We sell toys to supermarket chains, which choose their range once a year and return whole batches when a toy stops after rough play. For children from three years we need a bee that runs over the floor on its own. It flaps its wings, flashes and plays tunes, and when it meets a wall or a table leg it turns away and runs on. It has one on/off switch and no other control.

Children will lift it by the trunk in one hand, lean on it, pull at whatever stands out, and hold, fold or press down the wings while they beat. None of this may break the toy or stop it for good, and the wings must beat again once let go. It runs indoors on hard floors and short carpet. Parents change the cells, and a child must not be able to reach them without a tool.

The maker is a toy moulding shop with hand assembly. Its moulds should open and shut without side slides unless a piece cannot do without them. Its benches have screwdrivers and soldering irons, and nothing is adjusted on the line.

| Need | Target or limit |
|---|---|
| Volume | 200,000 a year |
| Length | 190 mm at most |
| Trunk width, without limbs | 75 mm at most |
| Width over lowered wings | 260 mm at most |
| Mass with cells | 260 g at most |
| Supply | 4.5 V from AA cells, 14.5 x 50.5 mm each |
| Running time on one set | 5 h |
| Speed on a hard floor | 0.2 m/s or more |
| Wing beats | 1 to 2 a second |
| Child leaning on the back | 100 N |
| Knock down on a hand or foot | 18 N |
| Pull on any part a child can grip | 90 N |
| Standards | EN 71-1, EN IEC 62115 |

## Design

**1. What the wall and the child ask**

At the 260 g limit the toy weighs 2.55 N. If the driven wheels carry half, each of two tyres has 0.64 N on it and grips with 0.38 N at a friction of 0.6. That small force has to drive the toy, yet give way at a wall. The child's loads are far larger: 100 N on the back, and wings held against the motor. So the structure is sized by the child and the drive by the floor.

**2. One motor turns the wheels, the toy and the wings**

A bumper switch with a second, steering motor would also turn the toy away, but it adds a motor, a sensor and control. I use a drive unit that swivels all round under the chest. An upright shaft passes through its turntable and drives the wheel axle through two equal mitre gears. The torque that turns the axle also tries to swing the turntable.

Both 16 mm wheels are fast on one axle, 26 mm apart, so the turntable must scrub a tyre to swing. In free running it therefore holds its course. At a wall, one tyre carries T/16 + T/26 (T in N mm). With 0.38 N of grip it skids at T = 3.8 mN m, or about 4.4 mN m with the swivel's drag. The unit then swings and leads the bee away.

**3. A trunk built round three AA cells**

4.5 V means three cells.
- End to end they take 151.5 mm. With a 42 mm drive unit ahead of them that is 193.5 mm, over the length limit.
- Three abreast widen the bay by 14.7 mm and put the rear wheels' outer faces 68.4 mm apart. With the 4 mm of body beyond each wheel, the trunk becomes 76 mm wide, also over.
- Two abreast with the third nested above them fit a trunk 64.6 mm wide.

The cells fill the abdomen, so the gears stand in the thorax, directly between turntable and wings, and the motor reaches forward into the head.

**4. Gearing: 27:1 to the floor, 81:1 to the wings**

The motor is a 130 size. On the 4 V that reach it I take 8,200 rpm free, 0.7 mN m at its best and 2.3 mN m stalled. Three 3:1 stages (8:24, 10:30, 10:30) that pass 60% give 0.7 x 27 x 0.6 = 11 mN m at the shaft. The wall needs 4.4 and the wings about 2. With two stages the shaft would have about 4 mN m, which is too little.

Running takes about 4 mN m, so the motor turns near 7,300 rpm and the shaft near 270. That gives 270 x π x 0.016 / 60 = 0.23 m/s. A further 10:30 stage turns the crank at 90 rpm, or 1.5 beats a second.

The gears are module 0.5 acetal on 2 mm steel, 1.6 mm under the wing pinion. The case is split through the plane of all its shafts, so every bearing is two half-rounds that mould without slides.

**5. The bee rests on a small ring**

The skirt's hub ends in a 9.6 mm thrust ring on the turntable. With 1.3 N on it, a friction of 0.3 and a mean radius of 4.35 mm, the drag is 1.7 mN m. A ring near the turntable's edge would drag about four times as much and hinder the turn.

A child leaning 45 mm behind the shaft puts 100 x 33.5 / 78.5 = 43 N on this ring, which is under 2 MPa.

**6. Wings that give way to a hand**

A rigid link from crank to wing fails when a child holds the wing: the stalled train would push with 0.037 x 3 / 0.002 = 55 N. Instead, a spring presses a slider down on a 9 mm lever on each wing, and this lifts the wings. The eccentric, of 2 mm throw, only raises the slider and lets the wings sink by their weight through 33 degrees. A hand that presses a wing down lifts the slider off the eccentric. A hand that folds it up takes the lever away from the slider. The gears feel neither.

The spring (0.4 mm wire, 5 coils, 5.5 mm across) gives about 2.4 N with the wings up and 4.3 N with a wing pressed onto its stop. A leaf on each case half pushes a fully folded wing back.

Each wing is a 0.3 mm PET film between two ABS spar halves, held by three studs. It reaches 102 mm from its hinge.

**7. Rear wheels that come off with the door**

A straight pin at the height of the 21 mm rear wheels lies at 10.5 mm, and the cells begin at 12.95 mm. The pin has to pass under them, which is through the battery door. So the door carries the pin in two lugs.

Leaning puts 57 N on the rear pair. The pin sees 28.5 N x 3.75 mm = 107 N mm, or 136 MPa in 2 mm steel.

Two tongues and one captive screw hold the door, so opening it takes a tool.

**8. Openings lie in the seams**

The body is two ABS shells with 1.5 mm walls, parted on a seam that rises 5 degrees toward the head. Limbs, flank lamps, switch knob and dome sit in notches of that seam, so none of them needs a slide. The hinge pins lie in cups open above and under caps open below, for the same reason. The face does need two slides, for the screw holes in its lugs, and the spars need them for the hinge bores in their closed hubs.

The limbs are cored from below, with 1.8 mm walls and 2.8 mm at the neck. The antennae are polypropylene, which bends before it breaks.

**9. Lights, sound and wires**

One 5 mm lamp sits in each flank, and three lamps shine through a faceted clear dome at the tail. A 28 mm speaker faces down into the bay, and slots in the door let the sound out. Motor and sound board each have a resettable fuse; the motor's own trips at a stall. No wire crosses a joint.

**Making, at 200,000 a year**
- Shells, face, door, limbs, spars, studs, skirt, turntable, case, driven hubs and rear wheels: injection-moulded ABS, with most ribs and pockets drafted by 0.75 degrees.
- Gears and slider: moulded acetal. End play leaves room for the gate marks on the free gears' hubs.
- Dome: polycarbonate from a polished cavity. Tyres: moulded TPE.
- Shaft, axle and rear pin: headed from wire. Hinge pins: cut from wire. Knurls hold the gears that are fixed on shaft and axle, the driven hubs and the spars.
- Contacts: stamped from 0.3 mm steel strip and nickel-plated. Springs: coiled from spring steel wire.
- Wing films: die cut, holes and outline in one stroke.
- Bought: motor, cells, speaker, switch, lamps, capacitor, screws and two dowel pins.

**Assembly and service**
1. Lay film and cover on each spar and cement the studs.
2. Load the right case half with shaft, motor, idler and crank gear, grease them, and close it with two screws.
3. Add skirt, turntable, mitre gear and axle, then snap on the lower plate.
4. Fit contacts, switch, lamps, speaker and sound board in the lower shell and solder their 12 leads.
5. Screw in the gearbox, solder the motor's two leads, then drop in slider and spring, limbs, dome and lamp board.
6. Close the upper shell with four screws. Hook in the wings and push their pins in from the head end.
7. Add antennae and face with the last two body screws, then the cells and the door, which already carries the rear wheels on their riveted pin.

For service, remove the door, the six body screws and the face, and hold both wings upright. The upper shell then lifts off with them.

**Check against the brief**

| Target | Verdict |
|---|---|
| 200,000 a year | Not shown yet: every made piece comes from a repeating tool, but the moulds' output and the bench time per toy have to be worked out |
| Length 190 mm | Met: 171 mm, nose to dome |
| Trunk 75 mm | Met: 66.8 mm over flank lamp and switch knob |
| Wings 260 mm | Met: 233 mm at their lowest |
| Mass 260 g | Met on an estimate of 220 g, of which the cells are 69 g |
| 4.5 V from AA cells | Met: three in series |
| 5 h | To be tested: 0.35 A x 5 h = 1.75 Ah, near what an alkaline AA gives |
| 0.2 m/s | Missed over a whole set: by calculation fresh cells give 0.23 m/s, but it falls below 0.2 once each cell has lost about 0.15 V, early in the 5 h. Less reduction between motor and wheels would keep it up longer, but draws more current, against the 5 h, and quickens the wings, against the 2 beats a second. The model doesn't have it. Please say before release whether 0.2 m/s must hold for the whole set; if so, a gear train that keeps all three limits on run-down cells has to be worked out |
| 1 to 2 beats a second | Missed late in a set: by calculation 1.5 on fresh cells, but under 1 once each cell has lost about 0.4 V. The crank's gear stage must be reworked for run-down cells |
| 100 N on the back | To be tested. Thrust ring and rear pin hold by calculation at the middle of the back, but right over the rear wheels the pin sees 50 N x 3.75 mm, or 239 MPa, and with the load over the shaft the drive axle sees 50 N x 3 mm, about 190 MPa. C10C yields near 300 MPa drawn but near 180 annealed, so the wire's state must be fixed before release. Right over the shaft, the gearbox's two rear ears, which hang the body on the drive unit, take 27 N x 3.2 mm each, and the front two 23 N each. At 1.5 mm thick the rear ones would see 41 MPa, about all that ABS bears, and the front ones 35 MPa. So all four are 2.5 mm thick, which brings the worst to 41 x (1.5 / 2.5)² = 15 MPa and leaves their 6 mm screws 3.5 mm of bite |
| 18 N on hand or foot | To be tested: 43 mm from the arm's root it gives 0.77 N m |
| 90 N pull | Missed by calculation at the driven wheels, and to be tested on every part a child can grip, wheels and switch knob included; the antenna's neck sees 8 MPa. The driven wheels hang on the lower plate, which the turntable's two snap hooks hold: 45 N, 1 mm off a 1.2 mm arm, gives each some 50 MPa, more than ABS bears, so the hooks must become thicker or wider first |
| Short carpet | To be tested: the bulge under the mitre gear clears the floor by only 2.1 mm. If it drags, the driven wheels must grow |
| Wings beat again once let go | To be tested after holding, folding and pressing; spring and leaves are drawn for it |
| EN 71-1, EN IEC 62115 | To be tested |

Trade-offs I accept:
- Turning away depends on tyre grip, so deep carpet may defeat it.
- The toy cannot roll without its battery door.
- A torn film means a new wing, because the studs are cemented.
- The 14 leads are soldered by hand.

design.py (build123d, millimetres) builds the pieces and their assembly, and ends with product, the parts list, where each made piece names the folder of its shop programs. Part 1 of 3:

FILE: design.py
"""Little Bee: a bump-and-go floor toy that flaps its wings, flashes and plays tunes.

+x is forward, +y the bee's left, and the origin lies on the floor under the turntable.
"""
from functools import cache
from math import acos, atan, cos, degrees, exp, hypot, pi, radians, sin, sqrt, tan

from build123d import *


# ---------------------------------------------------------------- general
WALL = 1.5  # shells, face and door
THIN = 1.2  # ribs and small mouldings
DRAFT = 0.75
SLOPE = tan(radians(DRAFT))
GAP = 0.1  # between mouldings that stand still
PLAY = 0.2  # between mouldings that move
GATE_ROOM = 0.45  # before the end of a hub that bears the mark of its gate
PIN_D = 2  # every shaft and pin
BORE_RUN, BORE_PRESS, BORE_KNURL = 2.15, 1.96, 1.98  # running; on the motor's plain shaft; on a knurl, whose crests stand 0.12 over the pin
BORE_GEAR, COLLAR_D, COLLAR_H = 2.1, 3.4, 0.6  # running, where it sets the depth of a mesh; the collar that a gear is pressed against
SCREW_D, SCREW_LONG, SCREW_SHORT = 2.2, 8, 6
PILOT_D, CLEAR_D, WELL_D, BOSS_D = 1.8, 2.5, 4.8, 5
SIDES = (1, -1)  # left, right

# ---------------------------------------------------------------- body
SEAM_Z, RAKE = 45.2, 5  # the seam between the shells rises toward the head
BODY = [  # segments from tail to head; each row is x, half width, back, belly
    [(-102, 19.8, 56.1, 16.5), (-100, 22, 58.2, 14.3), (-96, 25.2, 61.1, 11), (-90, 28.2, 63.7, 8.4), (-84.6, 29.8, 65, 7)],
    [(-84, 30.6, 65.9, 6.2), (-76, 30.9, 66.7, 5.8), (-68.3, 30.7, 66.8, 6)],
    [(-67.7, 31.8, 67.9, 5), (-58, 31.9, 67.8, 5.2), (-49, 31.2, 66.6, 6.5)],
    [(-48.3, 32.3, 67.7, 5.5), (-40, 31.3, 65.9, 7), (-32.6, 29.7, 63.4, 9.5)],
    [(-32, 30.6, 64.3, 8.6), (-25.4, 30.5, 64.7, 9.2)],
    [(-24.6, 29.3, 63.4, 10.4), (-12, 29, 64.3, 11.5), (0.8, 28.3, 65.5, 14)],
    [(1.5, 29.8, 67.3, 13), (6, 29.3, 70, 16), (11, 28, 73, 19.5)],
    [(11.8, 26.8, 72.4, 21.3), (20, 28.9, 78, 21.2), (29, 29.8, 80.3, 21)],
]
TAIL_X, HEAD_X = BODY[0][0][0], BODY[-1][-1][0]
BODY_SCREWS = [(19, 23.3), (-22.5, 22.5), (-87, 23)]  # x, y; the front pair also pins the face
SPIGOT, SPIGOT_D = 1.5, 4.4  # how far an upper boss enters the lower one
PILOT_DEPTHS = (15, 11.4, 14.3)  # in the upper bosses, cored to the wall
RIM_TABS = [(5, 29.4), (-44.5, 31.9), (-63.5, 31.9)]  # x and the body's half width at the tabs that line up the rims

# ---------------------------------------------------------------- head
HEAD_W, HEAD_TOP, HEAD_CHIN = BODY[-1][-1][1:]
HOOD_DEPTH, FACE_DEPTH, HOOD_STEP, HOOD_APEX = 26, 23.7, 0.7, 5
FEATURES = [  # swellings and hollows of the face: y, z, reach across, reach up, slant, height
    (11.3, 57, 6.5, 8, 0, -2.9),  # eye socket
    (11, 66, 6, 2.5, -10, 0.5),  # brow
    (0, 68, 14, 8, 0, 0.6),  # forehead
    (0, 55, 3.6, 7, 0, 1.7),  # bridge of the nose
    (19, 42, 9.5, 9.3, 0, 3.8),  # cheek
    (11.5, 47, 7.5, 3, -10, 2.1),  # top of the cheek
    (0, 41.5, 6, 5.5, 0, 2.3),  # muzzle
    (5.5, 41, 4, 3.5, 0, 0.7),
    (0, 35.8, 5, 2.2, 0, 1.6),  # upper lip
    (0, 29.8, 6.8, 3.4, 0, 6.5),  # lower lip and chin
    (7.4, 34.5, 2, 4.5, 20, -1.2),  # fold beside the mouth
]
HOOD_EDGE = [(0, 69.8), (3.4, 72.6), (8, 74.4), (13, 74), (18.5, 71.5), (23, 66.8), (26, 61), (27.4, 54), (27.2, 46), (24.3, 37), (18, 29.3), (9.5, 24.5), (0, 23.2)]
NOSE_AT, NOSE = (53.4, 0, 50.1), (5.7, 5.5, 5.4)  # centre and radii
EYE_AT, EYE, EYE_TURN = (46.1, 9.5, 58), (3, 4.4, 7.3), (14, 20)  # leaning back, and turned outward
MOUTH_AT, MOUTH = (51.2, 0, 33.2), (1.9, 3.2, 1.3)
LIP_LENGTH = 2  # the face's spigot inside the shells
RIM_GATE_Y, RIM_GATE_W, RIM_GATE_POCKET = 28.7, 1.1, (3, 0.55)  # the shells' gates in the head's rim; height and depth of the face's pocket over them
LUG_Z, LUG_T, LUG_W = 46.3, 1.5, 5.2  # the face's lugs between the front bosses
ANTENNA = [(3.4, 77.5), (4.4, 80.5), (6.7, 84.3), (12, 88.5), (19.2, 91)]  # y, z of the stem's middle
STEM_D, BALL_D = 4.8, 8
NECK_Y, NECK_LEAN, NECK, COLLAR, COLLAR_W = 4.2, 8, 3.3, 5.6, 6.6  # square root of an antenna and its flange

# ---------------------------------------------------------------- limbs; each row is two points of the rim and the height between them
ARM_Z, ARM_DROOP, LEG_Z = 36.5, 5, 34.4  # the level of the rims; an arm slopes down from its root
SLEEVE = [((0.2, 26), (-15.3, 26), 10.8), ((0.8, 38.8), (-13.6, 38.8), 9), ((0.3, 39.4), (-13.1, 39.4), 8.5)]
ARM = [((-1.1, 37), (-10.7, 37), 6.5), ((-1.1, 41.3), (-10.7, 43), 6.5), ((-0.9, 43.3), (-9.9, 48.6), 6.5), ((-0.3, 44), (-6.4, 52), 6.3),
       ((1.4, 44.6), (-1.2, 53), 6), ((5.6, 45.8), (4.2, 53.9), 5.6), ((10.8, 47.9), (9.4, 55), 5), ((15, 48.2), (14, 56.2), 4.4),
       ((19.8, 47), (18.8, 57.6), 4.4), ((25.5, 48), (24, 58.6), 4.3), ((31, 50.2), (29.4, 58.5), 2.9)]
FINGERS = [((24.5, 49.3), (35.5, 51.8)), ((24.5, 51.9), (35.9, 54.1)), ((24, 54.5), (35.3, 56.3)), ((23.5, 56.9), (33.8, 58.1))]  # knuckle, tip
FINGER_W, FINGER_H = 3.1, 2.8
THUMB, THUMB_W, THUMB_H = ((15, 51.3), (26, 42.7)), 4.4, 3.2
PIP_AT, PIP_D, PIP_H = (24.6, 53), 3.2, 4.6  # the round pad on the back of the hand
LEG = [((-59, 29), (-50, 29), 7), ((-59, 36), (-50, 37), 7), ((-59, 42), (-50, 44), 7), ((-59.2, 44), (-50.6, 49), 7), ((-59.9, 44.8), (-54, 52.8), 6.8),
       ((-62, 45.9), (-59.5, 54.7), 6.5), ((-67, 48.5), (-65.5, 56.7), 5.8), ((-72.5, 51.4), (-71, 58.3), 5), ((-78, 53.6), (-77, 60), 4.6)]
CUFF = [((-71.9, 50.6), (-70.3, 58.5), 5.5), ((-72.3, 50.3), (-70.6, 59.1), 6), ((-73.3, 50.6), (-71.6, 59.4), 6), ((-73.6, 51), (-72, 59.2), 5.6)]
SHOE = [((-71.8, 53), (-71.8, 57), 3), ((-73.4, 51.3), (-73.4, 62), 5.1), ((-75, 50.6), (-75, 67.2), 6.1), ((-77, 50.3), (-77, 69.8), 6.6), ((-79.3, 50.1), (-79.3, 70.6), 6.8), ((-81.8, 50), (-81.8, 70.6), 6.8)]
SOLE = [((-81.1, 49.8), (-81.1, 70.8), 7), ((-81.5, 49.5), (-81.5, 71.1), 7.3), ((-82.3, 49.5), (-82.3, 71.1), 7.3), ((-82.7, 49.9), (-82.7, 70.7), 6.9)]
SHOE_ROOM = ((-80, 60.3), (5, 9, 5.9))  # centre and radii of its hollow
ARM_ROOT = (-7, 26.2, 8)  # x, y of the seat inside the shell, width of the neck
LEG_ROOT = (-54.5, 29.2, 7.4)
ROOT_FLANGE, ROOT_T, ROOT_GRIP = 2.2, 2.4, 5.8  # each side of the neck, its thickness, and how high it is gripped
ROOT_PLAY, CRUSH_D, CRUSH = 0.35, 1.2, 0.04  # each side of the flange in its slot; the ribs that bridge that play, and how far they are crushed
LIMB_WALL, NECK_WALL = 1.8, 2.8

# ---------------------------------------------------------------- wings; in a wing, x runs along the hinge and y out along the spar
HINGE_AT = (-12.4, 15.3, 59.5)
WING_UP = 47  # above level, at the top of its beat; the drive lowers it by 33
WING_DOWN, WING_FOLD = 39, 57  # how far a hand presses it down onto the slot's edge, and folds it over the back
BARREL_R, BARREL_HALF, HUB_R, HUB_L = 3.8, 12.7, 2.3, 3.5
HINGE_PIN, CUP_L, CAP_L = 35, 1.9, 2.6  # each end of the pin lies in a cup and under a cap
SLOT_Y, BEAD_R, BEAD_Z = (11.2, 20.6), 1.25, 3.6  # a bead runs along each edge of the middle panel, so far over the hinge
SADDLE_L, SADDLE_W, SADDLE_PLAY = 1.6, 4.4, 0.15  # a barrel lies on two saddles, in line with the cups, while its pin goes in
HINGE_POINT = 0.4
SPAR_T, FILM_T = 1.8, 0.3
SPAR_FRONT = [(10.6, 0), (9.3, 20), (5.3, 34.5), (-0.3, 47.5)]
SPAR_TIP = (-6.5, 51)
SPAR_REAR = [(-11.1, 43.3), (-8.6, 31), (-7.2, 20), (-6.5, 0)]
STUDS = [(1.6, 13.6), (-1.5, 30.5), (-5.8, 45.4)]
STUD_HEAD_D, STUD_HEAD_H, STUD_D, STUD_L, STUD_BOSS_D = 5.4, 1.3, 3, 4.5, 6.4
STUD_TIP_D, STUD_TIP_H = 3.8, 0.7  # on the end of a boss
BIG_LOBE = [(-0.4, 45.5), (-10.5, 65), (-21.5, 80), (-33.5, 92), (-46.5, 100), (-59.5, 102), (-71.5, 97), (-78.5, 85), (-80.5, 68), (-77.5, 52), (-72.5, 40)]
SMALL_LOBE = [(-72.5, 40), (-72, 33), (-68.5, 24), (-60.5, 16.5), (-50.5, 13), (-38.5, 10.8), (-23.5, 7.3), (-13.5, 5.5)]
FILM_ROOT = [(9, 5.5), (8.6, 20), (4.7, 34.5)]  # between the halves of the spar
LEVER_X, LEVER_W, KNOB_AT, KNOB_R = 5.8, 3.6, (-9, -1.35), 1.2  # the inner lever
FOLD_LUG_X, FOLD_LUG_W, FOLD_LUG = 7.2, 2.4, [(3.3, 1.5), (4.8, 4.4), (5.5, 4.7), (6.3, 4.4), (8, 1.5)]  # meets the middle panel when the wing is folded over
LEVER_SWEEP = 10.8  # the room that a lever needs round the hinge
LEAF_X, LEAF_Y, LEAF_Z, LEAF_T = (-6.6, 19.8), 17.3, (49.2, 52.2), 1.1  # the leaf on each gear case that pushes a folded wing back: tip and root, inner face
LEAF_POST, LEAF_BEND = 1.8, 10  # its root's thickness, and the degrees that it gives

# ---------------------------------------------------------------- battery bay and door
CELL_D, CELL_L = 14.3, 50.3  # AA, IEC LR6
CELL_Y, CELL_Z = 7.35, 20.1  # two cells lie abreast, the third above them
CELL_TOP_Z = CELL_Z + CELL_Y * sqrt(3)
BAY_X, BAY_HALF, CELL_ROOM = (-86, -28), 14.5, 7.4
SHOULDER_Z, ROOF_Z = CELL_Z + CELL_ROOM, CELL_TOP_Z + CELL_ROOM
DOOR_X, DOOR_HALF, DOOR_SEAT_Z = (-90, -26.6), 15.4, 15.3
DOOR_SCREW, EAR_D, EAR_BACK = (-23.9, -9.2), 8, 1  # the ear's round end lies so far behind the screw
EAR_AT = (DOOR_SCREW[0] - EAR_BACK, DOOR_SCREW[1])
WAIST_D, WAIST_L, KEEPER_D, KEEPER_T = 1.6, 3.6, 1.9, 0.9  # the door screw's waist, and the narrow land in the ear that keeps its thread
TONGUE_Y, TONGUE_W, TONGUE_L = 10, 4.2, 2
FINGER_POCKET = ((-27, -22.8), (6, 13.5))
SOUND_SLOTS = (-43, -40, -37)  # x of the slots in the door
STRIP_T, DIMPLE_D, DIMPLE_H, CORNER_R = 0.3, 4, 0.75, 0.15  # contacts
PLATE_IN, PLATE_OUT, PLATE_HALF = 3.15, 5.9, 3.8  # a contact's edges from its dimple: inward, outward, up and down
TAG_Y, TAG_W, TAG_L, TAG_HOLE = 4, 2.6, 5.5, 1.2  # its tag, which passes through the bay's roof and is bent over on it
TAG_BEND, TAG_ARC = CELL_ROOM + WALL + GAP - STRIP_T, pi / 2 * 1.5 * STRIP_T  # where that bend begins, and its length
RAIL_LIP, RAIL_SLOT, RAIL_T = 0.65, 0.45, 1.3  # the rails that the contacts are pushed into
SPRING_D, SPRING_WIRE, SPRING_FREE = 5.2, 0.45, 11.5
SPRING_Y = 9.9  # the two lower springs are set outward, so that the upper cell passes them
PIP_ROOM = 3.7  # the rails keep so far from a cell's axis: IEC LR6 allows a pip of 5.5, and a cell may lie 0.8 off centre
SPRING_L = BAY_X[1] - BAY_X[0] - CELL_L - 2 * STRIP_T - DIMPLE_H

# ---------------------------------------------------------------- wheels, turntable and skirt
REAR_X, REAR_Y, REAR_D, REAR_W, REAR_HUB = -78.5, 20.85, 21, 6, 5
ARCH_X, ARCH_Z, ARCH_R = (-90.3, -66.8), 25, 9  # the recess over a rear wheel
AXLE_NOTCH = (-82.7, -73.2)  # in each side of the bay, for the door's lugs: the rear wheels come off with the door
DOOR_LUG = [(3.8, DOOR_SEAT_Z), (3.9, 9.2), (2.6, 7.9)]  # half width and z
DOOR_LUG_Y = (10, 13.9, 15.4, 17.6, REAR_Y - 0.3 - GATE_ROOM)  # where a lug leaves the belly, and the faces of its two cheeks
REAR_PIN_L, PIN_HEAD_D, PIN_HEAD_H = 2 * (REAR_Y + REAR_HUB - PLAY), 3.6, 0.8  # between its two heads
WHEEL_D, WHEEL_W, WHEEL_Y, RIM_D = 16, 4.5, 13, 11
TYRE_STRETCH, BEAD = 0.3, [(0, -1.1), (0.4, -0.6), (0.4, 0.6), (0, 1.1)]  # the ring on a hub that keeps its tyre on
AXLE_Z, AXLE_L = WHEEL_D / 2, 2 * WHEEL_Y + WHEEL_W  # both wheels are pressed on flush with its ends
TABLE_D, TABLE_Z, TABLE_HUB_D, TABLE_HUB_Z = 36, (5, 17.7), 6.6, 22.3
PLATE_T, CHEEK_Y = 1.3, (8.55, 10)  # the lower plate, and the walls that bear the axle
TYRE_BAY_W, TYRE_BAY_DEEP = 20, 0.25  # the turntable's wall is hollowed beside each wheel
HOOK_X, HOOK_W, BARB, WINDOW = 8.7, 4, 0.7, 5
SKIRT_D, SKIRT_NECK_D, SKIRT_Z, SKIRT_RIM_Z = 42, 39.6, (4, 12, 24), 28
SKIRT_BORE, THRUST_D = 7.2, 9.6
STEADY_D, STEADY_GAP = 15, 0.3  # a ring that catches the turntable when it is knocked aslant

# ---------------------------------------------------------------- gearbox: 8:24, 10:30, 10:30 to the shaft, and 10:30 more to the wings
MODULE, PRESSURE, BACKLASH, SHIFT, ADDENDUM = 0.5, radians(20), 0.1, 0.3, 0.95
MOTOR_TEETH, CROWN_TEETH, PINION_TEETH, WHEEL_TEETH, MITRE_TEETH = 8, 24, 10, 30, 16
IDLER_X = -MODULE * (PINION_TEETH + WHEEL_TEETH) / 2
CASE_HALF, CASE_WALL = 10.1, 1.3
CASE_Z = SKIRT_Z[2]
FLOOR_Z = CASE_Z + CASE_WALL
GEAR_Z, CROWN_Z, WING_PINION_Z, GEAR_TOP = FLOOR_Z + 0.05, 28.5, 35.8, 38.85  # the stack on the shaft
TOOTH_W, CROWN_T = 2.5, 1.5
MOTOR_X, MOTOR_Z, CRANK_Z = 13.5, 35.85, 45
MOTOR_D, MOTOR_FLATS, MOTOR_L, MOTOR_CAP, MOTOR_TABS = 20.1, 15.1, 25, 5, 3  # size 130
MOTOR_BOSS_D, MOTOR_BOSS_H, MOTOR_SHAFT_L, MOTOR_TAB_Y = 6.1, 1.6, 9.5, 6.6  # the shaft ends 0.9 short of the wing pinion's teeth
MOTOR_PINION_L = 5
MITRE_DEPTH = (2.7, 6.2, 8.25)  # from the apex to a mitre gear's front, shoulder and back
SHAFT_Z, SHAFT_L, SHAFT_TOP_D = AXLE_Z + MITRE_DEPTH[0], 30.5, 1.6  # its foot is flush with the mitre gear; the wing pinion sits on the step to its thinner top
IDLER_PIN, IDLER_PIN_Z, CRANK_PIN = 10, 23.7, 8
BED_RUN_OUT = 2  # their beds run out of the right half, so that they slide in through their gears; the left half shuts them
CASE_BOSS_Z, IDLER_BOSS_D = 22.6, 4.2  # two bosses under the case hold the shaft's lower bearing and the idler's pin, and set the skirt's place
THROW, ECCENTRIC_D, CRANK_PIN_X = 2, 8.4, -4.85
SLIDER_X, SLIDER_HEAD, SLIDER_BAR, SLIDER_STEM = (-7.3, -4.9), 11, 1.6, 10.2
SLIDER_FOOT_Z, SLIDER_LIFT = 31.8, 5  # its feet run between the walls of the case; how far a wing lifts it, with 1 to spare under the shell
KEY_W, KEY_H, KEY_DEEP, KEY_TOP = 5.8, 3, 1.6, 52.5  # the key behind its head, which runs in the tower
CASE_TOP, TOWER_X, TOWER_HALF, TOWER_Z = 48.2, -10.6, 4.9, 57.8
LIFT_X, LIFT_Z = sum(SLIDER_X) / 2, (53.9, 63)  # the spring that lifts the wings, and its seats on slider and shell
LIFT_D, LIFT_WIRE, LIFT_FREE = 5.5, 0.4, 15.2
LIFT_PEG, LIFT_CONE = (4.05, 1.7), 1.6  # the tongue that it is pushed tight onto, and the cone in the shell that finds its top
CLIP_X, CLIP_Z = (14, -7), 39  # the forks that hold the motor's leads
CASE_OUTLINE = [(-23.5, 24), (13.4, 24), (13.4, 26.8), (33, 26.8), (33, 31.5), (40, 31.5), (40, 40.2), (33, 40.2), (33, 44.9),
                (LEAF_X[1] + LEAF_POST, 44.9), (LEAF_X[1] + LEAF_POST, LEAF_Z[1] + 0.3), (LEAF_X[1], LEAF_Z[1] + 0.3), (LEAF_X[1], 44.9), (12.1, 44.9), (12.1, 40.6), (2.2, 40.6),
                (2.2, SHAFT_Z + SHAFT_L), (-0.3, SHAFT_Z + SHAFT_L), (-0.3, CASE_TOP), (-7, CASE_TOP), (-7, TOWER_Z), (TOWER_X, TOWER_Z), (TOWER_X, CASE_TOP - 1), (-9.8, CASE_TOP - 2),
                (-9.8, 35.2), (-12.4, 35.2), (-12.4, 33.25), (-20.3, 33.25), (-20.3, 28), (-23.5, 28)]
GEAR_ROOM = [(-19, FLOOR_Z), (12.1, FLOOR_Z), (12.1, 39.3), (-1.75, 39.3), (-1.75, TOWER_Z + 1), (-7.55, TOWER_Z + 1), (-7.55, 31.95), (-19, 31.95)]
CASE_SCREWS, CASE_SEAT = [(-22.5, 30), (26.5, 47.6)], 2.5  # x and z, and the y of their heads
EAR_Y = 14.6
SKIRT_EAR, SHELL_EARS = (0, 25), [(-20.3, 25), (24, 34)]  # x, z
EARS = [(*SKIRT_EAR, 1.5), *[(*ear, 2.5) for ear in SHELL_EARS]]  # x, z and thickness; the body hangs on the thicker ones

# ---------------------------------------------------------------- lights, sound and switch
DOME_D, DOME_H, DOME_FLANGE_D, FACET = 35.6, 9.5, 37.2, 15.5  # facet: degrees from one to the next
LED_AT, LED_D = (-37, 24.6, 39.4), 5  # the flange of a flank lamp
SWITCH_AT = (-73, -15.1, 36.3)  # the middle of its base
SWITCH, LEVER, SWITCH_TRAVEL, SWITCH_PITCH = (12.7, 6.9, 8), (4, 3, 4), 4, 4.7
KNOB, KNOB_PLATE = (4, 3.8, 6.5), (13, 6)
SPEAKER_AT = (-46, 0, 43)
SPEAKER_D, SPEAKER_H, SPEAKER_RIM, SPEAKER_CUP, SPEAKER_TAB = 28, 5, 2, 13.5, 8.9
BOARD_T = 1.6
SOUND_BOARD_AT, SOUND_BOARD, BOARD_HOLES = (-75, 0, 47), (22, 28), [(-7.5, 0), (7.5, 0)]
LAMP_BOARD_X, LAMP_BOARD = -91.5, (29.6, 16)
WIRE_D, PAD_PITCH, PAD_Y = 0.9, 3.6, 11.8  # 28 AWG leads, and their pads along the boards' edges
BOARD_PADS = {  # first pad, and the way to the next
    "supply": ((5.4, -PAD_Y), (1, 0)), "motor": ((-1.8, -PAD_Y), (1, 0)), "right lamp": ((-9, -PAD_Y), (1, 0)),
    "speaker": ((5.4, PAD_Y), (1, 0)), "left lamp": ((-1.8, PAD_Y), (1, 0)), "tail lamps": ((-9, PAD_Y), (0, -1)),
}
LAMP_PAD_Z, LAMP_PITCH = 6.2, 7


# ================================================================ features that many pieces share
def seam(x):
    return SEAM_Z + x * tan(radians(RAKE))


SEAM = Plane(origin=(0, 0, SEAM_Z), x_dir=(cos(radians(RAKE)), 0, sin(radians(RAKE))), z_dir=(-sin(radians(RAKE)), 0, cos(radians(RAKE))))
DOME_Z = seam(TAIL_X + 1)
HEAD_Z = seam(HEAD_X)
ON_END = (Align.CENTER, Align.CENTER, Align.MIN)


def span(middle, size):
    return middle - size / 2, middle + size / 2


def grown(pair, by):
    return min(pair) - by, max(pair) + by


def sided(pair, side):
    return side * pair[0], side * pair[1]


def block(us, vs, root, tip, mode=Mode.ADD, plane=Plane.XY, radius=0):
    """A rib or pocket square to the plane: it has these sizes at its tip and widens toward its root by the draft."""
    grow, wide, deep = 2 * abs(tip - root) * SLOPE, abs(us[1] - us[0]), abs(vs[1] - vs[0])
    base = Plane(plane.from_local_coords((sum(us) / 2, sum(vs) / 2, root)), plane.x_dir, plane.z_dir * (1 if tip > root else -1))
    with BuildPart(mode=Mode.PRIVATE) as rib:
        with BuildSketch(base):
            Rectangle(wide + grow, deep + grow)
        extrude(amount=abs(tip - root), taper=DRAFT)
        if radius:
            fillet(rib.edges().filter_by(lambda edge: abs((edge % 0).dot(base.z_dir)) > 0.9), radius)
    add(rib.part, mode=mode)


def post(at, d, root, tip, mode=Mode.ADD, plane=Plane.XY, draft=True):
    """A boss or hole square to the plane, d across at its tip."""
    with Locations(Plane(plane.from_local_coords((*at, root)), plane.x_dir, plane.z_dir * (1 if tip > root else -1))):
        if draft:
            Cone(d / 2 + abs(tip - root) * SLOPE, d / 2, abs(tip - root), align=ON_END, mode=mode)
        else:
            Cylinder(d / 2, abs(tip - root), align=ON_END, mode=mode)


def pilot(at, mouth, depth, plane=Plane.XY, mode=Mode.SUBTRACT):
    """The cored hole for a tapping screw; depth has the sign of its way."""
    post(at, PILOT_D + (3 - abs(depth)) * SLOPE * 1.5, mouth, mouth + depth, mode, plane)


def polygon(points, plane=Plane.XY):
    with BuildSketch(plane) as outline:
        with BuildLine():
            Polyline(*points, close=True)
        make_face()
    return outline.sketch


def side_plane(y):
    """Square to y at that y; its x is the bee's x and its y is up."""
    return Plane.XZ.offset(-y)


def turned(points, mode=Mode.ADD):
    """Revolves a section of (radius, z) points about Z."""
    revolve(polygon(points, Plane.XZ), Axis.Z, mode=mode)


def u_slot(plane, at, d, reach, run, mode=Mode.ADD):
    """A round-bottomed slot in the plane that opens up (reach over 0) or down, drawn along the vector run."""
    way, reach = (1 if reach > 0 else -1), abs(reach)
    with BuildSketch(plane) as outline:
        with BuildLine():
            u, v = at
            ThreePointArc((u - d / 2, v), (u, v - way * d / 2), (u + d / 2, v))
            Polyline((u + d / 2, v), (u + d / 2 + 2 * reach * SLOPE, v + way * reach), (u - d / 2 - 2 * reach * SLOPE, v + way * reach), (u - d / 2, v))
        make_face()
    extrude(outline.sketch, Vector(run).length, dir=run, mode=mode)


def arch(a, b, rise, lean=Vector(), full=0.95):
    """The section of a shell or limb: a half oval from a to b. Its flanks close in, which is the draft; an end section leans as well."""
    a, b = Vector(a), Vector(b)
    middle, lift = (a + b) / 2, (Vector(0, 0, rise) + lean * abs(rise)) * (4 / 3)
    crown = Edge.make_bezier(a, middle + (a - middle) * full + lift, middle + (b - middle) * full + lift, b)
    return Face(Wire([crown, Edge.make_line(b, a)]))


def stretched(solid, x, y, z, shear=0.0):
    return solid.transform_geometry(Matrix([[x, 0, 0, 0], [0, y, 0, 0], [shear, 0, z, 0], [0, 0, 0, 1]]))


def oval(centre, radii, lean=0, turn=0):
    return stretched(Solid.make_sphere(1).rotate(Axis.Z, 180), *radii).rotate(Axis.Y, -lean).rotate(Axis.Z, turn).translate(centre)


# ================================================================ body
@cache
def hull(side, inset=0.0):
    """The body above (side 1) or below (side -1) the seam and 1 past it, or the room that lies inset inside it."""
    segments = []
    for k, rows in enumerate(BODY):
        sections = []
        for i, (x, half, back, belly) in enumerate(rows):
            high = (back if side > 0 else belly) - seam(x)
            before, after = rows[max(i - 1, 0)], rows[min(i + 1, len(rows) - 1)]
            flare = atan((after[1] - before[1]) / (after[0] - before[0]))
            climb = atan((after[3 - (side > 0)] - before[3 - (side > 0)]) / (after[0] - before[0]))
            if k == 0:  # the tail closes steeply, so the wall moves forward as well as in
                shift, across, down = inset * sin(flare), inset * cos(flare), inset * cos(flare)
            else:
                shift, across, down = 0, inset / cos(flare), inset / cos(climb)
            if i == 0 and k > 0:  # at a step the inside lags toward the wider segment
                shift = inset * (1 if half > BODY[k - 1][-1][1] else -1)
            if i == len(rows) - 1:
                shift = inset * (1 if k == len(BODY) - 1 or BODY[k + 1][0][1] > half else -1)
            z = seam(x + shift) - side * (1 + inset / 3)
            top = seam(x) + high - side * down + shift * tan(climb) * (k > 0)
            sections.append(arch((x + shift, across - half, z), (x + shift, half - across, z), top - z))
        segments.append(sections)
    skins = [Shell.make_loft([s.outer_wire() for s in sections]) for sections in segments]
    skins += [Shell.make_loft([a[-1].outer_wire(), b[0].outer_wire()], ruled=True) for a, b in zip(segments, segments[1:])]
    solid = Solid(Shell([segments[0][0], segments[-1][-1], *(face for skin in skins for face in skin.faces())]))
    return solid.fix()


def boss_top(x):
    """The level on which an upper boss, or the face's lug, bears in the lower shell."""
    return LUG_Z - LUG_T / 2 - GAP if x > 0 else seam(x) - SPIGOT


def dome_rib(side):
    """The rib behind the flange of the dome."""
    x = TAIL_X + 2 * THIN + 0.45
    with BuildPart() as rib:
        block((x, x + THIN), (-30, 30), DOME_Z + side * 28, DOME_Z - side * 3)
        post((0, DOME_Z), DOME_D - 2, x - 2, x + 3, Mode.SUBTRACT, Plane.YZ, draft=False)
    return rib.part


def dome_hole():
    post((0, DOME_Z), DOME_D + 2 * GAP, TAIL_X - 2, TAIL_X + 2, plane=Plane.YZ, draft=False)


def hinge_level(x):
    return HINGE_AT[2] + (x - HINGE_AT[0]) * tan(radians(RAKE))


def hinge_bearing(side, end, start, length, reach, mode):
    """A stretch of the pin's bed beyond one end of a wing's slot, open above or below."""
    x = HINGE_AT[0] + end * (BARREL_HALF + 0.3 + start)
    climb = tan(radians(RAKE))
    u_slot(Plane.YZ.offset(x), (side * HINGE_AT[1], hinge_level(x)), BORE_RUN, reach, (end * length, 0, end * length * climb), mode)


def wing_slot(side, mode):
    block(span(HINGE_AT[0], 2 * BARREL_HALF + 0.6), sided(grown(SLOT_Y, -0.03), side), 75, HINGE_AT[2] - 7, mode)


def back_openings():
    """What is open from above in the upper shell: the wings' slots, the cups of their pins, and the antennae's notches."""
    with BuildPart() as openings:
        for side in SIDES:
            wing_slot(side, Mode.ADD)
            for end in SIDES:
                hinge_bearing(side, end, -0.5, CUP_L + 0.6, 12, Mode.ADD)
            block(span(HEAD_X, NECK + GAP), span(side * NECK_Y, NECK + GAP), HEAD_TOP + 2, HEAD_TOP - 3)
        split(bisect_by=Plane(hinge(1, 0)).offset(-BARREL_R - THIN / 2))
    return openings.part


def panel_bead(start, end):
    """A round bead along x with round ends."""
    with BuildPart() as bead:
        with BuildSketch():
            with Locations(((start + end) / 2, 0)):
                SlotOverall(end - start, 2 * BEAD_R)
            split(bisect_by=Plane.XZ)
        revolve(axis=Axis.X)
    return bead.part.rotate(Axis.X, -90)


def hinge_saddles(side):
    """Ledges under both ends of a wing's barrel."""
    with BuildPart() as bed:
        with Locations(hinge(side, 0)):
            Cylinder(BARREL_R + SADDLE_PLAY, 2 * BARREL_HALF + 2, rotation=(0, 90, 0))
        wing_slot(side, Mode.INTERSECT)
    with BuildPart() as saddles:
        for end in SIDES:
            xs = [HINGE_AT[0] + end * reach for reach in (BARREL_HALF - SADDLE_L, BARREL_HALF + CUP_L)]
            level = hinge_level(HINGE_AT[0] + end * BARREL_HALF)
            block(xs, span(side * HINGE_AT[1], SADDLE_W), level - 2, level - BARREL_R - WALL)
        add(bed.part, mode=Mode.SUBTRACT)
    return saddles.part


def make_upper_shell():
    top = HEAD_TOP + 2
    with BuildPart() as fittings:
        add(dome_rib(1))
        for side in SIDES:
            for x, y in BODY_SCREWS:
                post((x, side * y), BOSS_D + 0.4, top, LUG_Z + LUG_T / 2 + GAP if x > 0 else seam(x) - 3)
                block(span(x, THIN), sided((y, 34), side), top, seam(x) + 1)
            for end in SIDES:
                x = HINGE_AT[0] + end * (BARREL_HALF + 0.1 + (CUP_L + CAP_L) / 2)
                block(span(x, CUP_L + CAP_L + 0.2), span(side * HINGE_AT[1], 4.6), HINGE_AT[2] + 12, hinge_level(x) - 2.5)
            block(span(HINGE_AT[0] + FOLD_LUG_X, 12), sided((SLOT_Y[0] - 2.7, SLOT_Y[0] + 1), side), top, HINGE_AT[2] + 1.6)  # backs the panel under the wing's lug
            for x, seat, _ in (ARM_ROOT, LEG_ROOT):  # presses the flange of a limb down
                block(span(x - 2, THIN), sided((seat - ROOT_T, 34), side), top, seam(x) - 2)
        for end in SIDES:  # ribs across the ends of the middle panel
            x = HINGE_AT[0] + end * (BARREL_HALF + 1.5)
            block(span(x, THIN), span(0, 2 * HINGE_AT[1] - 3), top, hinge_level(x) - 2)
        post((LIFT_X, 0), LIFT_D + 0.8, top, LIFT_Z[1])  # seat and cone of the wing spring
        with Locations((LIFT_X, 0, LIFT_Z[1] - LIFT_CONE)):
            Cone(0.6, LIFT_D / 2 - LIFT_WIRE - GAP, LIFT_CONE, align=ON_END)
        block(span(SWITCH_AT[0], 6), span(SWITCH_AT[1] - SWITCH[2] / 2, THIN), top, SWITCH_AT[2] + SWITCH[1] / 2 + GAP)  # holds the switch down
        block(span(LAMP_BOARD_X - BOARD_T / 2, 4), span(0, THIN), top, DOME_Z + LAMP_BOARD[1] / 2 + GAP)  # holds the lamp board down
    with BuildPart() as room:
        add(hull(1, WALL))
        add(fittings.part, mode=Mode.SUBTRACT)
        dome_hole()
    with BuildPart() as shell:
        add(hull(1))
        split(bisect_by=SEAM)
        lug = span(FOLD_LUG_X, FOLD_LUG_W + 1)  # a wing's lug comes down between the two lengths of the bead
        with Locations(*[hinge(side, 0) * Pos(0, side * (SLOT_Y[0] - HINGE_AT[1] - BEAD_R + PLAY), BEAD_Z) for side in SIDES]):
            add(panel_bead(-BARREL_HALF - 1.2, lug[0]))
            add(panel_bead(lug[1], BARREL_HALF + 3))
        add(room.part, mode=Mode.SUBTRACT)
        add(back_openings(), mode=Mode.SUBTRACT)
        for side in SIDES:
            add(hinge_saddles(side))
            for end in SIDES:
                hinge_bearing(side, end, CUP_L, CAP_L + 0.7, -4, Mode.SUBTRACT)
            for (x, y), depth in zip(BODY_SCREWS, PILOT_DEPTHS):
                if x < 0:
                    post((x, side * y), SPIGOT_D, seam(x) + 1, boss_top(x))
                pilot((x, side * y), boss_top(x), depth)
    return shell.part


def wheel_arch(side, grow):
    """The recess over a rear wheel, whose roof curves down at the front."""
    front, roof = ARCH_X[1] + grow, ARCH_Z + grow
    with BuildPart() as recess:
        block(grown(ARCH_X, grow), grown(sided((DOOR_LUG_Y[-1] + PLAY, 40), side), grow), 0, roof, radius=1 + grow)
        with BuildSketch(Plane.XZ):
            with Locations((front + 1, roof + 1)):
                Rectangle(ARCH_R + grow + 1, ARCH_R + grow + 1, align=Align.MAX)
            with Locations((ARCH_X[1] - ARCH_R, ARCH_Z - ARCH_R)):
                Circle(ARCH_R + grow + 0.4, mode=Mode.SUBTRACT)
        extrude(amount=50, both=True, mode=Mode.SUBTRACT)
    return recess.part


def belly_pockets(grow, wells=True):
    """What is open from below in the lower shell, grown all round by so much: bay, door seat, wheel arches and screw wells."""
    with BuildPart() as pockets:
        block(grown(BAY_X, grow), span(0, 2 * (BAY_HALF + grow)), 0, ROOF_Z + grow)
        for side in SIDES:
            block(grown(BAY_X, 5), sided((CELL_ROOM + 0.15 + grow, 25), side), ROOF_Z + 5, SHOULDER_Z + grow, Mode.SUBTRACT)
        block(grown((DOOR_X[0] - 0.15, DOOR_X[1] + 0.35), grow), span(0, 2 * (DOOR_HALF + 0.15 + grow)), 0, DOOR_SEAT_Z + grow)
        block(grown(AXLE_NOTCH, grow), span(0, 2 * REAR_Y + 2), 0, DOOR_SEAT_Z + grow)
        block((DOOR_X[1] - 1, EAR_AT[0]), span(EAR_AT[1], EAR_D + 0.4 + 2 * grow), 0, DOOR_SEAT_Z + grow)
        post(EAR_AT, EAR_D + 0.6 + 2 * grow, 0, DOOR_SEAT_Z + grow)
        block(grown(FINGER_POCKET[0], grow), grown(FINGER_POCKET[1], grow), 0, DOOR_SEAT_Z + grow)
        for side in SIDES:
            add(wheel_arch(side, grow))
            for x, y in BODY_SCREWS if wells else ():
                post((x, side * y), WELL_D + 2 * grow, 18, boss_top(x) - WALL + grow)
    return pockets.part


def rim_notches():
    """What is open from above in the wall of the lower shell: for limbs, lamps, switch knob, dome and the door's tongues."""
    with BuildPart() as notches:
        dome_hole()
        for side in SIDES:
            for (x, seat, neck), z, droop in ((ARM_ROOT, ARM_Z, ARM_DROOP), (LEG_ROOT, LEG_Z, 0)):
                half, drop = neck / 2, neck / 2 * tan(radians(droop))
                extrude(polygon([(x - half, z + drop), (x + half, z - drop), (x + half + 0.2, z + 12), (x - half - 0.2, z + 12)], side_plane(side * (seat - 1))), 6.5, dir=(0, side, 0))
            u_slot(side_plane(side * (LED_AT[1] + 3)), (LED_AT[0], LED_AT[2]), LED_D + 0.06, 6, (0, side * 6, 0))
            block((DOOR_X[0] - TONGUE_L - 0.9, DOOR_X[0] + THIN), span(side * TONGUE_Y, TONGUE_W + 0.4), DOOR_SEAT_Z + 4, DOOR_SEAT_Z - THIN - 0.1)
        block(span(SWITCH_AT[0], KNOB[0] + SWITCH_TRAVEL + 3 * PLAY), (-34, -28), SWITCH_AT[2] + 6, SWITCH_AT[2] - KNOB[1] / 2 - GAP)
    return notches.part


def contact_rails():
    """Rails on the end walls of the bay, slotted for the edges of the contacts."""
    low, outer, inner = CELL_Z - PLATE_HALF, CELL_Y + PLATE_OUT, CELL_Y - PLATE_IN
    with BuildPart() as rails:
        for wall, way in zip(BAY_X, SIDES):
            xs = (wall - way, wall + way * (RAIL_SLOT + RAIL_T))
            for side in SIDES:
                block(xs, sided((outer - RAIL_LIP + 0.2, BAY_HALF + 1), side), SHOULDER_Z + 0.5, low)
            if way > 0:
                block(xs, (PIP_ROOM, inner + 2 * RAIL_LIP), ROOF_Z + 0.5, CELL_Z + PIP_ROOM)  # these three end above the pips
                for side in SIDES:
                    block(xs, sided((PLATE_IN - RAIL_LIP + 0.15, PLATE_IN + THIN), side), ROOF_Z + 0.5, CELL_TOP_Z + PIP_ROOM)
                edges = [(-outer, PLATE_IN, ROOF_Z), (PLATE_IN, outer, SHOULDER_Z)]
            else:
                block(xs, (PLATE_IN - RAIL_LIP + 0.2, PLATE_IN + THIN), ROOF_Z + 0.5, CELL_Z + PLATE_HALF + 2)
                block(xs, (-CELL_ROOM - 1, -PLATE_OUT + RAIL_LIP - 0.2), ROOF_Z + 0.5, CELL_Z + PLATE_HALF + 2)
                edges = [(-outer, outer, SHOULDER_Z), (-PLATE_OUT, PLATE_IN, ROOF_Z)]
            for y0, y1, top in edges:
                flare = 0.8 * SLOPE * (top - low + 1)
                slot = [(wall + way * x, z) for x, z in ((0, top), (RAIL_SLOT, top), (RAIL_SLOT + flare, low - 1), (-flare, low - 1))]
                extrude(polygon(slot, side_plane(y0 - GAP)), y1 - y0 + 2 * GAP, dir=(0, 1, 0), mode=Mode.SUBTRACT)
    return rails.part


def abdomen_fittings():
    """The bay's walls and all that stands on them."""
    with BuildPart() as ring:  # the speaker lies face down on it, between four lugs
        post(SPEAKER_AT[:2], SPEAKER_D + 0.2, SHOULDER_Z + 1, SPEAKER_AT[2])
        for turn in range(45, 360, 90):
            block((SPEAKER_D / 2 - 0.6, SPEAKER_D / 2 + 1.3), span(0, THIN), SHOULDER_Z + 1, SPEAKER_AT[2] + 2, plane=Plane(Pos(SPEAKER_AT[:2]) * Rot(0, 0, turn)))
        post(SPEAKER_AT[:2], SPEAKER_D + 0.3, SPEAKER_AT[2] + 3, SPEAKER_AT[2], Mode.SUBTRACT)
        post(SPEAKER_AT[:2], SPEAKER_D - 2 * WALL - 0.2, SPEAKER_AT[2] + 1, SHOULDER_Z, Mode.SUBTRACT)
    x, y, z = SWITCH_AT
    with BuildPart() as fittings:
        for end in SIDES:  # the switch's cradle
            block((x + end * (SWITCH[0] / 2 - 0.7), x + end * (SWITCH[0] / 2 + THIN)), grown((y, y - SWITCH[2]), THIN), 8, z + SWITCH[1] / 2)
        block(span(x, SWITCH[0] + GAP), span(y - SWITCH[2] / 2, SWITCH[2] + GAP), z + 6, z - SWITCH[1] / 2, Mode.SUBTRACT)
        board = span(LAMP_BOARD_X - BOARD_T / 2, BOARD_T + GAP)
        for side in SIDES:  # the lamp board's slots
            block(grown(board, 1.1), span(side * LAMP_BOARD[0] / 2, 2.4), 8, DOME_Z + LAMP_BOARD[1] / 2 - 1)
        block(board, span(0, LAMP_BOARD[0] + GAP), DOME_Z + 10, DOME_Z - LAMP_BOARD[1] / 2, Mode.SUBTRACT)
        add(belly_pockets(WALL, wells=False))
        add(ring.part)
        for hx, hy in BOARD_HOLES:
            at = (SOUND_BOARD_AT[0] + hx, hy)
            post(at, BOSS_D, ROOF_Z + 1, SOUND_BOARD_AT[2])
            pilot(at, SOUND_BOARD_AT[2], ROOF_Z + WALL + GAP - SOUND_BOARD_AT[2])
    return fittings.part


def limb_slot(root, side):
    """Two claws on a limb's seat form the slot for its flange, which four crush ribs grip."""
    x, seat, neck = root
    top, back, half = seam(x) + 3, seat - ROOT_T - 2 * ROOT_PLAY, neck / 2 + ROOT_FLANGE + 1
    with BuildPart() as claws:
        block(span(x, 2 * half + THIN), sided((seat, 36), side), 20, top)
        for end in SIDES:
            block((x + end * (neck / 2 - 0.4), x + end * (half + THIN)), sided((back - THIN, back), side), 20, top)
            block((x + end * half, x + end * (half + THIN)), sided((back - THIN, 36), side), 20, top)
            out = CRUSH_D / 2 - ROOT_PLAY - CRUSH
            for y in (back - out, seat + out):
                at = (x + end * (neck + ROOT_FLANGE) / 2, side * y)
                post(at, CRUSH_D, 20, seam(x) - 2, draft=False)
                with Locations((*at, seam(x) - 2)):
                    Cone(CRUSH_D / 2, 0.1, THIN, align=ON_END)
    return claws.part


def make_lower_shell():
    tall = abdomen_fittings()
    with BuildPart() as fittings:
        add(tall)
        add(dome_rib(-1))
        post(DOOR_SCREW, BOSS_D, DOOR_SEAT_Z, CASE_Z - 0.3)
        block((BAY_X[1] + 1, DOOR_SCREW[0]), span(DOOR_SCREW[1], 2.6), DOOR_SEAT_Z, CASE_Z - 0.8)
        for end in SIDES:  # two ribs under the motor stiffen the chin between the front posts
            block(span(SHELL_EARS[1][0] + end * WALL, THIN), (-EAR_Y, EAR_Y), 8, MOTOR_Z - MOTOR_FLATS / 2 - WALL - 0.35)
        for side in SIDES:
            for x, y in BODY_SCREWS:
                top = boss_top(x) if x > 0 else seam(x) + 3
                post((x, side * y), WELL_D + 2 * THIN, 12, top)
                block(span(x, 2.4), sided((y, 34), side), 20, top - 0.5)
            for x, z in SHELL_EARS:
                post((x, side * EAR_Y), BOSS_D, 8, z)
            x, z = SHELL_EARS[0]
            block(span(x - 1, 2 * THIN), sided((EAR_Y, BODY_SCREWS[1][1] - WELL_D / 2), side), 8, z - 0.5)  # ties the rear post to the screw well
            for root in (ARM_ROOT, LEG_ROOT):
                add(limb_slot(root, side))
            for x, half in RIM_TABS:
                block(span(x, WALL), sided((half - 4.2, 36), side), 12, seam(x) + 3)
            block(span(LED_AT[0], 7), sided((LED_AT[1] - THIN - GAP, LED_AT[1] - GAP), side), 12, LED_AT[2] - 0.4)
    with BuildPart() as room:
        add(hull(-1, WALL))
        add(fittings.part, mode=Mode.SUBTRACT)
    with BuildPart() as pockets:
        add(belly_pockets(0))
        add(contact_rails(), mode=Mode.SUBTRACT)
        post((0, 0), SKIRT_D + 0.3, 0, SKIRT_RIM_Z + 2)
        pilot(DOOR_SCREW, DOOR_SEAT_Z, SCREW_LONG - 0.8, mode=Mode.ADD)
        block((BAY_X[1] - 1.1, BAY_X[1]), span(-TAG_Y, TAG_W + PLAY), ROOF_Z - 0.3, ROOF_Z + 2)  # for the tags of the contacts
        for side in SIDES:
            for wall, way in zip(BAY_X, SIDES):
                block((wall, wall + way * 1.1), span(side * (CELL_Y + TAG_Y), TAG_W + PLAY), SHOULDER_Z - 0.3, SHOULDER_Z + 2)
            block(span(SPEAKER_AT[0], 8), span(side * 10.4, 1.6), SHOULDER_Z - 1, SHOULDER_Z + 2)  # lets the sound into the bay
    with BuildPart() as shell:
        add(hull(-1))
        split(bisect_by=SEAM, keep=Keep.BOTTOM)
        add(room.part, mode=Mode.SUBTRACT)
        add(tall.split(SEAM))
        add(pockets.part, mode=Mode.SUBTRACT)
        add(rim_notches(), mode=Mode.SUBTRACT)
        for side in SIDES:
            for x, half in RIM_TABS:
                block(span(x, WALL - GAP), sided((half - 4, half - WALL - 0.35), side), seam(x) - 1, seam(x) + 2)
            for x, y in BODY_SCREWS:
                post((x, side * y), CLEAR_D, boss_top(x) - 2, boss_top(x) + 1, Mode.SUBTRACT, draft=False)
                if x < 0:
                    post((x, side * y), SPIGOT_D + 0.15, seam(x) + 1, boss_top(x), Mode.SUBTRACT)
            for x, z in SHELL_EARS:
                pilot((x, side * EAR_Y), z, -SCREW_SHORT - 1.5)
    return shell.part


def door_lug(side, start):
    """A lug that carries the rear wheels' pin, from that y outward; its top bears in the shell's notch."""
    outline = [(REAR_X + way * half, z) for way in SIDES for half, z in DOOR_LUG[::way]]
    with BuildPart() as lug:
        extrude(polygon(outline, side_plane(side * start)), DOOR_LUG_Y[-1] - start, dir=(0, side, 0))
        block(span(REAR_X, 12), sided((0, DOOR_LUG_Y[-1] - GAP), side), 7, DOOR_SEAT_Z + 1, Mode.INTERSECT)
    return lug.part


def door_undercuts():
    """What is open from below in the door: the slots whose crowns bear on the pin, and the well for the screw's head."""
    seat = DOOR_SEAT_Z - WALL
    with BuildPart() as open_below:
        for side in SIDES:
            u_slot(side_plane(side * (DOOR_LUG_Y[3] - PLAY)), (REAR_X, REAR_D / 2), BORE_RUN, -5, (0, side * 4, 0))
        post(DOOR_SCREW, WELL_D, 5, seat)
        block((DOOR_SCREW[0], DOOR_SCREW[0] + EAR_D), span(DOOR_SCREW[1], WELL_D - 0.6), 5, seat)
    return open_below.part

def make_battery_door():
    """It carries the rear wheels. The pin lies on its inner cheeks and under its outer ones, so that the mould needs no slide."""
    top = DOOR_SEAT_Z
    with BuildPart() as room:
        add(hull(-1, WALL))
        block((DOOR_X[0] + THIN, DOOR_X[1] - THIN), (-25, 25), top + 1, 0, Mode.INTERSECT)
        for x in (-52, -72):  # ribs under the cells
            block(span(x, THIN), (-25, 25), 0, CELL_Z - CELL_D / 2 - GAP, Mode.SUBTRACT)
    with BuildPart() as door:
        block(DOOR_X, span(0, 2 * DOOR_HALF), 0, top)
        block((DOOR_X[1] - 1, EAR_AT[0]), span(EAR_AT[1], EAR_D - 0.1), 0, top)
        post(EAR_AT, EAR_D, 0, top)
        add(hull(-1), mode=Mode.INTERSECT)
        for side in SIDES:
            add(door_lug(side, DOOR_LUG_Y[0]))
        add(room.part, mode=Mode.SUBTRACT)
        for side in SIDES:
            add(door_lug(side, DOOR_LUG_Y[1]))
            block(span(REAR_X, 2 * DOOR_LUG[0][0] - 2 * WALL), sided(DOOR_LUG_Y[2:4], side), top + 1, DOOR_LUG[-1][1] + THIN, Mode.SUBTRACT)
            tongue = [(DOOR_X[0] + 1, top - THIN), (DOOR_X[0] - TONGUE_L + 0.5, top - THIN), (DOOR_X[0] - TONGUE_L, top - THIN + 0.3), (DOOR_X[0] - TONGUE_L, top), (DOOR_X[0] + 1, top)]
            extrude(polygon(tongue, side_plane(side * TONGUE_Y)), TONGUE_W / 2, both=True)
        u_slot(side_plane(-DOOR_LUG_Y[2] - 1), (REAR_X, REAR_D / 2), BORE_RUN, 6, (0, 2 * DOOR_LUG_Y[2] + 2, 0), Mode.SUBTRACT)
        add(door_undercuts(), mode=Mode.SUBTRACT)
        post(DOOR_SCREW, KEEPER_D, top - WALL - 1, top, Mode.SUBTRACT, draft=False)  # the screw's thread is turned through this land once
        post(DOOR_SCREW, CLEAR_D, top + 1, top - WALL + KEEPER_T, Mode.SUBTRACT)
        with BuildSketch():
            with Locations(*[(x, 0) for x in SOUND_SLOTS]):
                SlotOverall(12, 1.3, rotation=90)
        extrude(amount=top, mode=Mode.SUBTRACT)
    return door.part


# ================================================================ head
def relief(y, z):
    """How far the features lift the face at this place."""
    total = 0
    for fy, fz, across, up, slant, height in FEATURES:
        c, s = cos(radians(slant)), sin(radians(slant))
        for side in SIDES if fy else (1,):
            dy, dz = side * y - fy, z - fz
            total += height * exp(-((dy * c + dz * s) / across) ** 2 - ((dz * c - dy * s) / up) ** 2)
    return total


@cache
def head_cap(depth, inset, sculpted, behind=0.0):
    """The front of the head as a solid: an oval cap, with the features on it if sculpted, that ends behind the head seam by so much."""
    count, reach, rim = 37 if sculpted else 21, radians(102), radians(86.5)
    grid = []
    for i in range(count):
        grid.append([])
        for j in range(count):
            u, v = reach * (2 * i / (count - 1) - 1), reach * (2 * j / (count - 1) - 1)
            away = hypot(u, v) or 1e-9
            bend = min(away, rim)  # past the rim the cap runs on as a drafted cone
            out = (sin(bend) + (away - bend) * cos(rim)) / sin(rim)
            ahead = (cos(bend) - cos(rim) - (away - bend) * sin(rim)) / (1 - cos(rim))
            y = (HEAD_W - inset) * out * u / away
            z = HEAD_Z + ((HEAD_TOP - HEAD_Z if v > 0 else HEAD_Z - HEAD_CHIN) - inset) * out * v / away
            fade = min(max((ahead - 0.06) / 0.33, 0), 1)
            grid[-1].append(Vector(HEAD_X + depth * ahead + sculpted * relief(y, z) * fade * fade * (3 - 2 * fade), y, z))
    surface = Face.make_surface_from_array_of_points(grid, tol=0.05)
    skin = max(surface.split(Plane.YZ.offset(HEAD_X - behind), Keep.ALL), key=lambda part: part.area)
    return Solid(Shell([skin, Face(skin.outer_wire())])).fix()


def hood_opening():
    """A cone through the hood's edge, with its apex in the neck, so that the edge is a square step."""
    rays = []
    for y, z in HOOD_EDGE:
        out = hypot(y / HEAD_W, (z - HEAD_Z) / (HEAD_TOP - HEAD_Z if z > HEAD_Z else HEAD_Z - HEAD_CHIN))
        run = HEAD_X + HOOD_DEPTH * sqrt(1 - out**2) - HOOD_APEX
        rays.append((y / run, (z - HEAD_Z) / run))
    sections = []
    for x in (HEAD_X + 1.5, HEAD_X + HOOD_DEPTH + 3):
        with BuildSketch(Plane.YZ.offset(x)) as opening:
            with BuildLine():
                half = [(y * (x - HOOD_APEX), HEAD_Z + z * (x - HOOD_APEX)) for y, z in rays]
                Spline(*half, *[(-y, z) for y, z in half[-2::-1]])
            make_face()
        sections.append(opening.sketch.face())
    return Solid.make_loft([s.outer_wire() for s in sections], ruled=True)


def lip_section(x, inset):
    with BuildSketch(Plane.YZ.offset(x)) as ring:
        with BuildLine():
            for high, start in ((HEAD_TOP - HEAD_Z, 0), (HEAD_Z - HEAD_CHIN, 180)):
                add(Edge.make_ellipse(HEAD_W - inset, high - inset, start_angle=start, end_angle=start + 180).translate((0, HEAD_Z)))
        make_face()
    return ring.sketch


def antenna_seat(side):
    """The plane of the head seam at an antenna, with its y square to the crown there."""
    return Plane(origin=(HEAD_X, side * NECK_Y, HEAD_TOP - 0.3), x_dir=(0, cos(radians(NECK_LEAN)), -side * sin(radians(NECK_LEAN))), z_dir=(1, 0, 0))


def face_lugs():
    """Two lugs reach back between the front bosses, where the screws pass through them."""
    x, y = BODY_SCREWS[0]
    with BuildPart() as lugs:
        for side in SIDES:
            block(span(side * y, LUG_W), span(LUG_Z, LUG_T), HEAD_X + FACE_DEPTH, x - LUG_W / 2, plane=Plane.YZ)
            block(sided((y, HEAD_W - WALL - 0.6), side), span(LUG_Z, LUG_T), HEAD_X + FACE_DEPTH, HEAD_X - LIP_LENGTH + 0.3, plane=Plane.YZ)
    return lugs.part


def make_face_front():
    """Hood and face in one moulding."""
    x, y = BODY_SCREWS[0]
    with BuildPart() as room:
        add(head_cap(FACE_DEPTH - WALL, WALL + 1.6, True, LIP_LENGTH + 1))
        post(NOSE_AT[1:], 2 * NOSE[1] - 3, HEAD_X, NOSE_AT[0], plane=Plane.YZ)
        add(oval(NOSE_AT, [r - 1.8 for r in NOSE]))
        add(oval(MOUTH_AT, [r + WALL for r in MOUTH]), mode=Mode.SUBTRACT)
        add(face_lugs(), mode=Mode.SUBTRACT)
    with BuildPart() as face:
        add(head_cap(HOOD_DEPTH, 0, False))
        add(hood_opening(), mode=Mode.SUBTRACT)
        add(head_cap(FACE_DEPTH, HOOD_STEP, True))
        add(oval(NOSE_AT, NOSE))
        for side in SIDES:
            add(oval((EYE_AT[0], side * EYE_AT[1], EYE_AT[2]), EYE, EYE_TURN[0], side * EYE_TURN[1]))
        add(oval(MOUTH_AT, MOUTH), mode=Mode.SUBTRACT)
        loft([lip_section(HEAD_X - LIP_LENGTH, WALL + 0.55), lip_section(HEAD_X + 1, WALL + 0.25)], ruled=True)
        add(face_lugs().split(Plane.YZ.offset(HEAD_X + 0.5), Keep.BOTTOM))
        add(room.part, mode=Mode.SUBTRACT)
        block(span(RIM_GATE_Y, RIM_GATE_W + 2 * GAP), span(seam(HEAD_X), RIM_GATE_POCKET[0]), HEAD_X - GAP, HEAD_X + RIM_GATE_POCKET[1], Mode.SUBTRACT, Plane.YZ)
        for side in SIDES:
            block(span(0, 2 * NECK_Y + 1), (-5, -WALL - 0.2), -3, COLLAR / 2, Mode.SUBTRACT, antenna_seat(side))
            block(span(side * NECK_Y, NECK + GAP), (HEAD_TOP - 5, HEAD_TOP + 2), HEAD_X - 3, HEAD_X + (NECK + GAP) / 2, Mode.SUBTRACT, Plane.YZ)
            post((x, side * y), CLEAR_D, LUG_Z - 2, LUG_Z + 2, Mode.SUBTRACT, draft=False)
    return face.part


def make_antenna_left():
    """A tough, glossy stem with a ball, cored from behind. Its square root is trapped in the head seam: a pull of 90 N is 8 MPa in the neck and 3 MPa in the flange."""
    lean = Plane(antenna_seat(1).origin, x_dir=(1, 0, 0), z_dir=antenna_seat(1).y_dir)
    path = Edge.make_spline([Vector(HEAD_X, y, z) for y, z in ANTENNA])
    with BuildPart() as antenna:
        with BuildSketch(Plane(path @ 0, x_dir=(1, 0, 0), z_dir=path % 0)):
            Circle(STEM_D / 2)
        sweep(path=path)
        with Locations(Plane(path @ 1, x_dir=(0, 1, 0), z_dir=(1, 0, 0))):
            Sphere(BALL_D / 2)
        split(bisect_by=lean.offset(GAP))
        with Locations((HEAD_X, NECK_Y, HEAD_TOP - 1.2)):
            Box(NECK, NECK, 3)
        with Locations(lean.offset(-WALL - 0.55 - 2 * THIN)):
            Box(COLLAR - 0.6, COLLAR_W, 2 * THIN, align=ON_END)
        with BuildSketch(Plane.YZ.offset(HEAD_X - STEM_D)):  # the groove along the stem
            with BuildLine():
                middle = Spline(*ANTENNA, mode=Mode.PRIVATE)
                left, right = ([middle @ t + (middle % t).rotate(Axis.Z, side * 90) * STEM_D / 6 for t in (0.24, 0.4, 0.6, 0.8, 1)] for side in SIDES)
                Spline(*left)
                Spline(*right)
                ThreePointArc(left[0], middle @ 0.24 - (middle % 0.24) * STEM_D / 6, right[0])
                Line(left[-1], right[-1])
            make_face()
        extrude(amount=STEM_D + 0.3, dir=(1, 0, 0), mode=Mode.SUBTRACT)
        post(ANTENNA[-1], BALL_D - 4, HEAD_X - BALL_D, HEAD_X + 1.2, Mode.SUBTRACT, Plane.YZ)
    return antenna.part


def make_antenna_right():
    return mirror(make_antenna_left(), Plane.XZ)


def make_tail_dome():
    """A cap of six-sided facets that splits the light of the lamps into spots. Its axis is z."""
    sphere = ((DOME_D / 2) ** 2 + DOME_H**2) / (2 * DOME_H)
    centre = Vector(0, 0, DOME_H - sphere)
    with BuildPart() as dome:
        post((0, 0), DOME_D - 0.3, -THIN - GAP, DOME_H + 1)
        for a in range(-3, 4):
            for b in range(max(-3, -3 - a), min(3, 3 - a) + 1):
                u, v = radians(FACET) * (a + b / 2), radians(FACET) * b * sqrt(3) / 2
                away = hypot(u, v) or 1e-9
                way = Vector(sin(away) * u / away, sin(away) * v / away, cos(away))
                split(bisect_by=Plane(centre + way * sphere, z_dir=way), keep=Keep.BOTTOM)
        post((0, 0), DOME_FLANGE_D, -2 * THIN - GAP, -THIN - GAP, draft=False)
        inner, bore = sphere - WALL, DOME_D / 2 - WALL - 0.2
        with BuildSketch(Plane.XZ):
            with BuildLine():
                rim = (bore, centre.Z + sqrt(inner**2 - bore**2))
                Polyline((0, DOME_H - WALL), (0, -3), (bore + 0.1, -3), rim)
                RadiusArc(rim, (0, DOME_H - WALL), -inner)
            make_face()
        revolve(axis=Axis.Z, mode=Mode.SUBTRACT)
    return dome.part
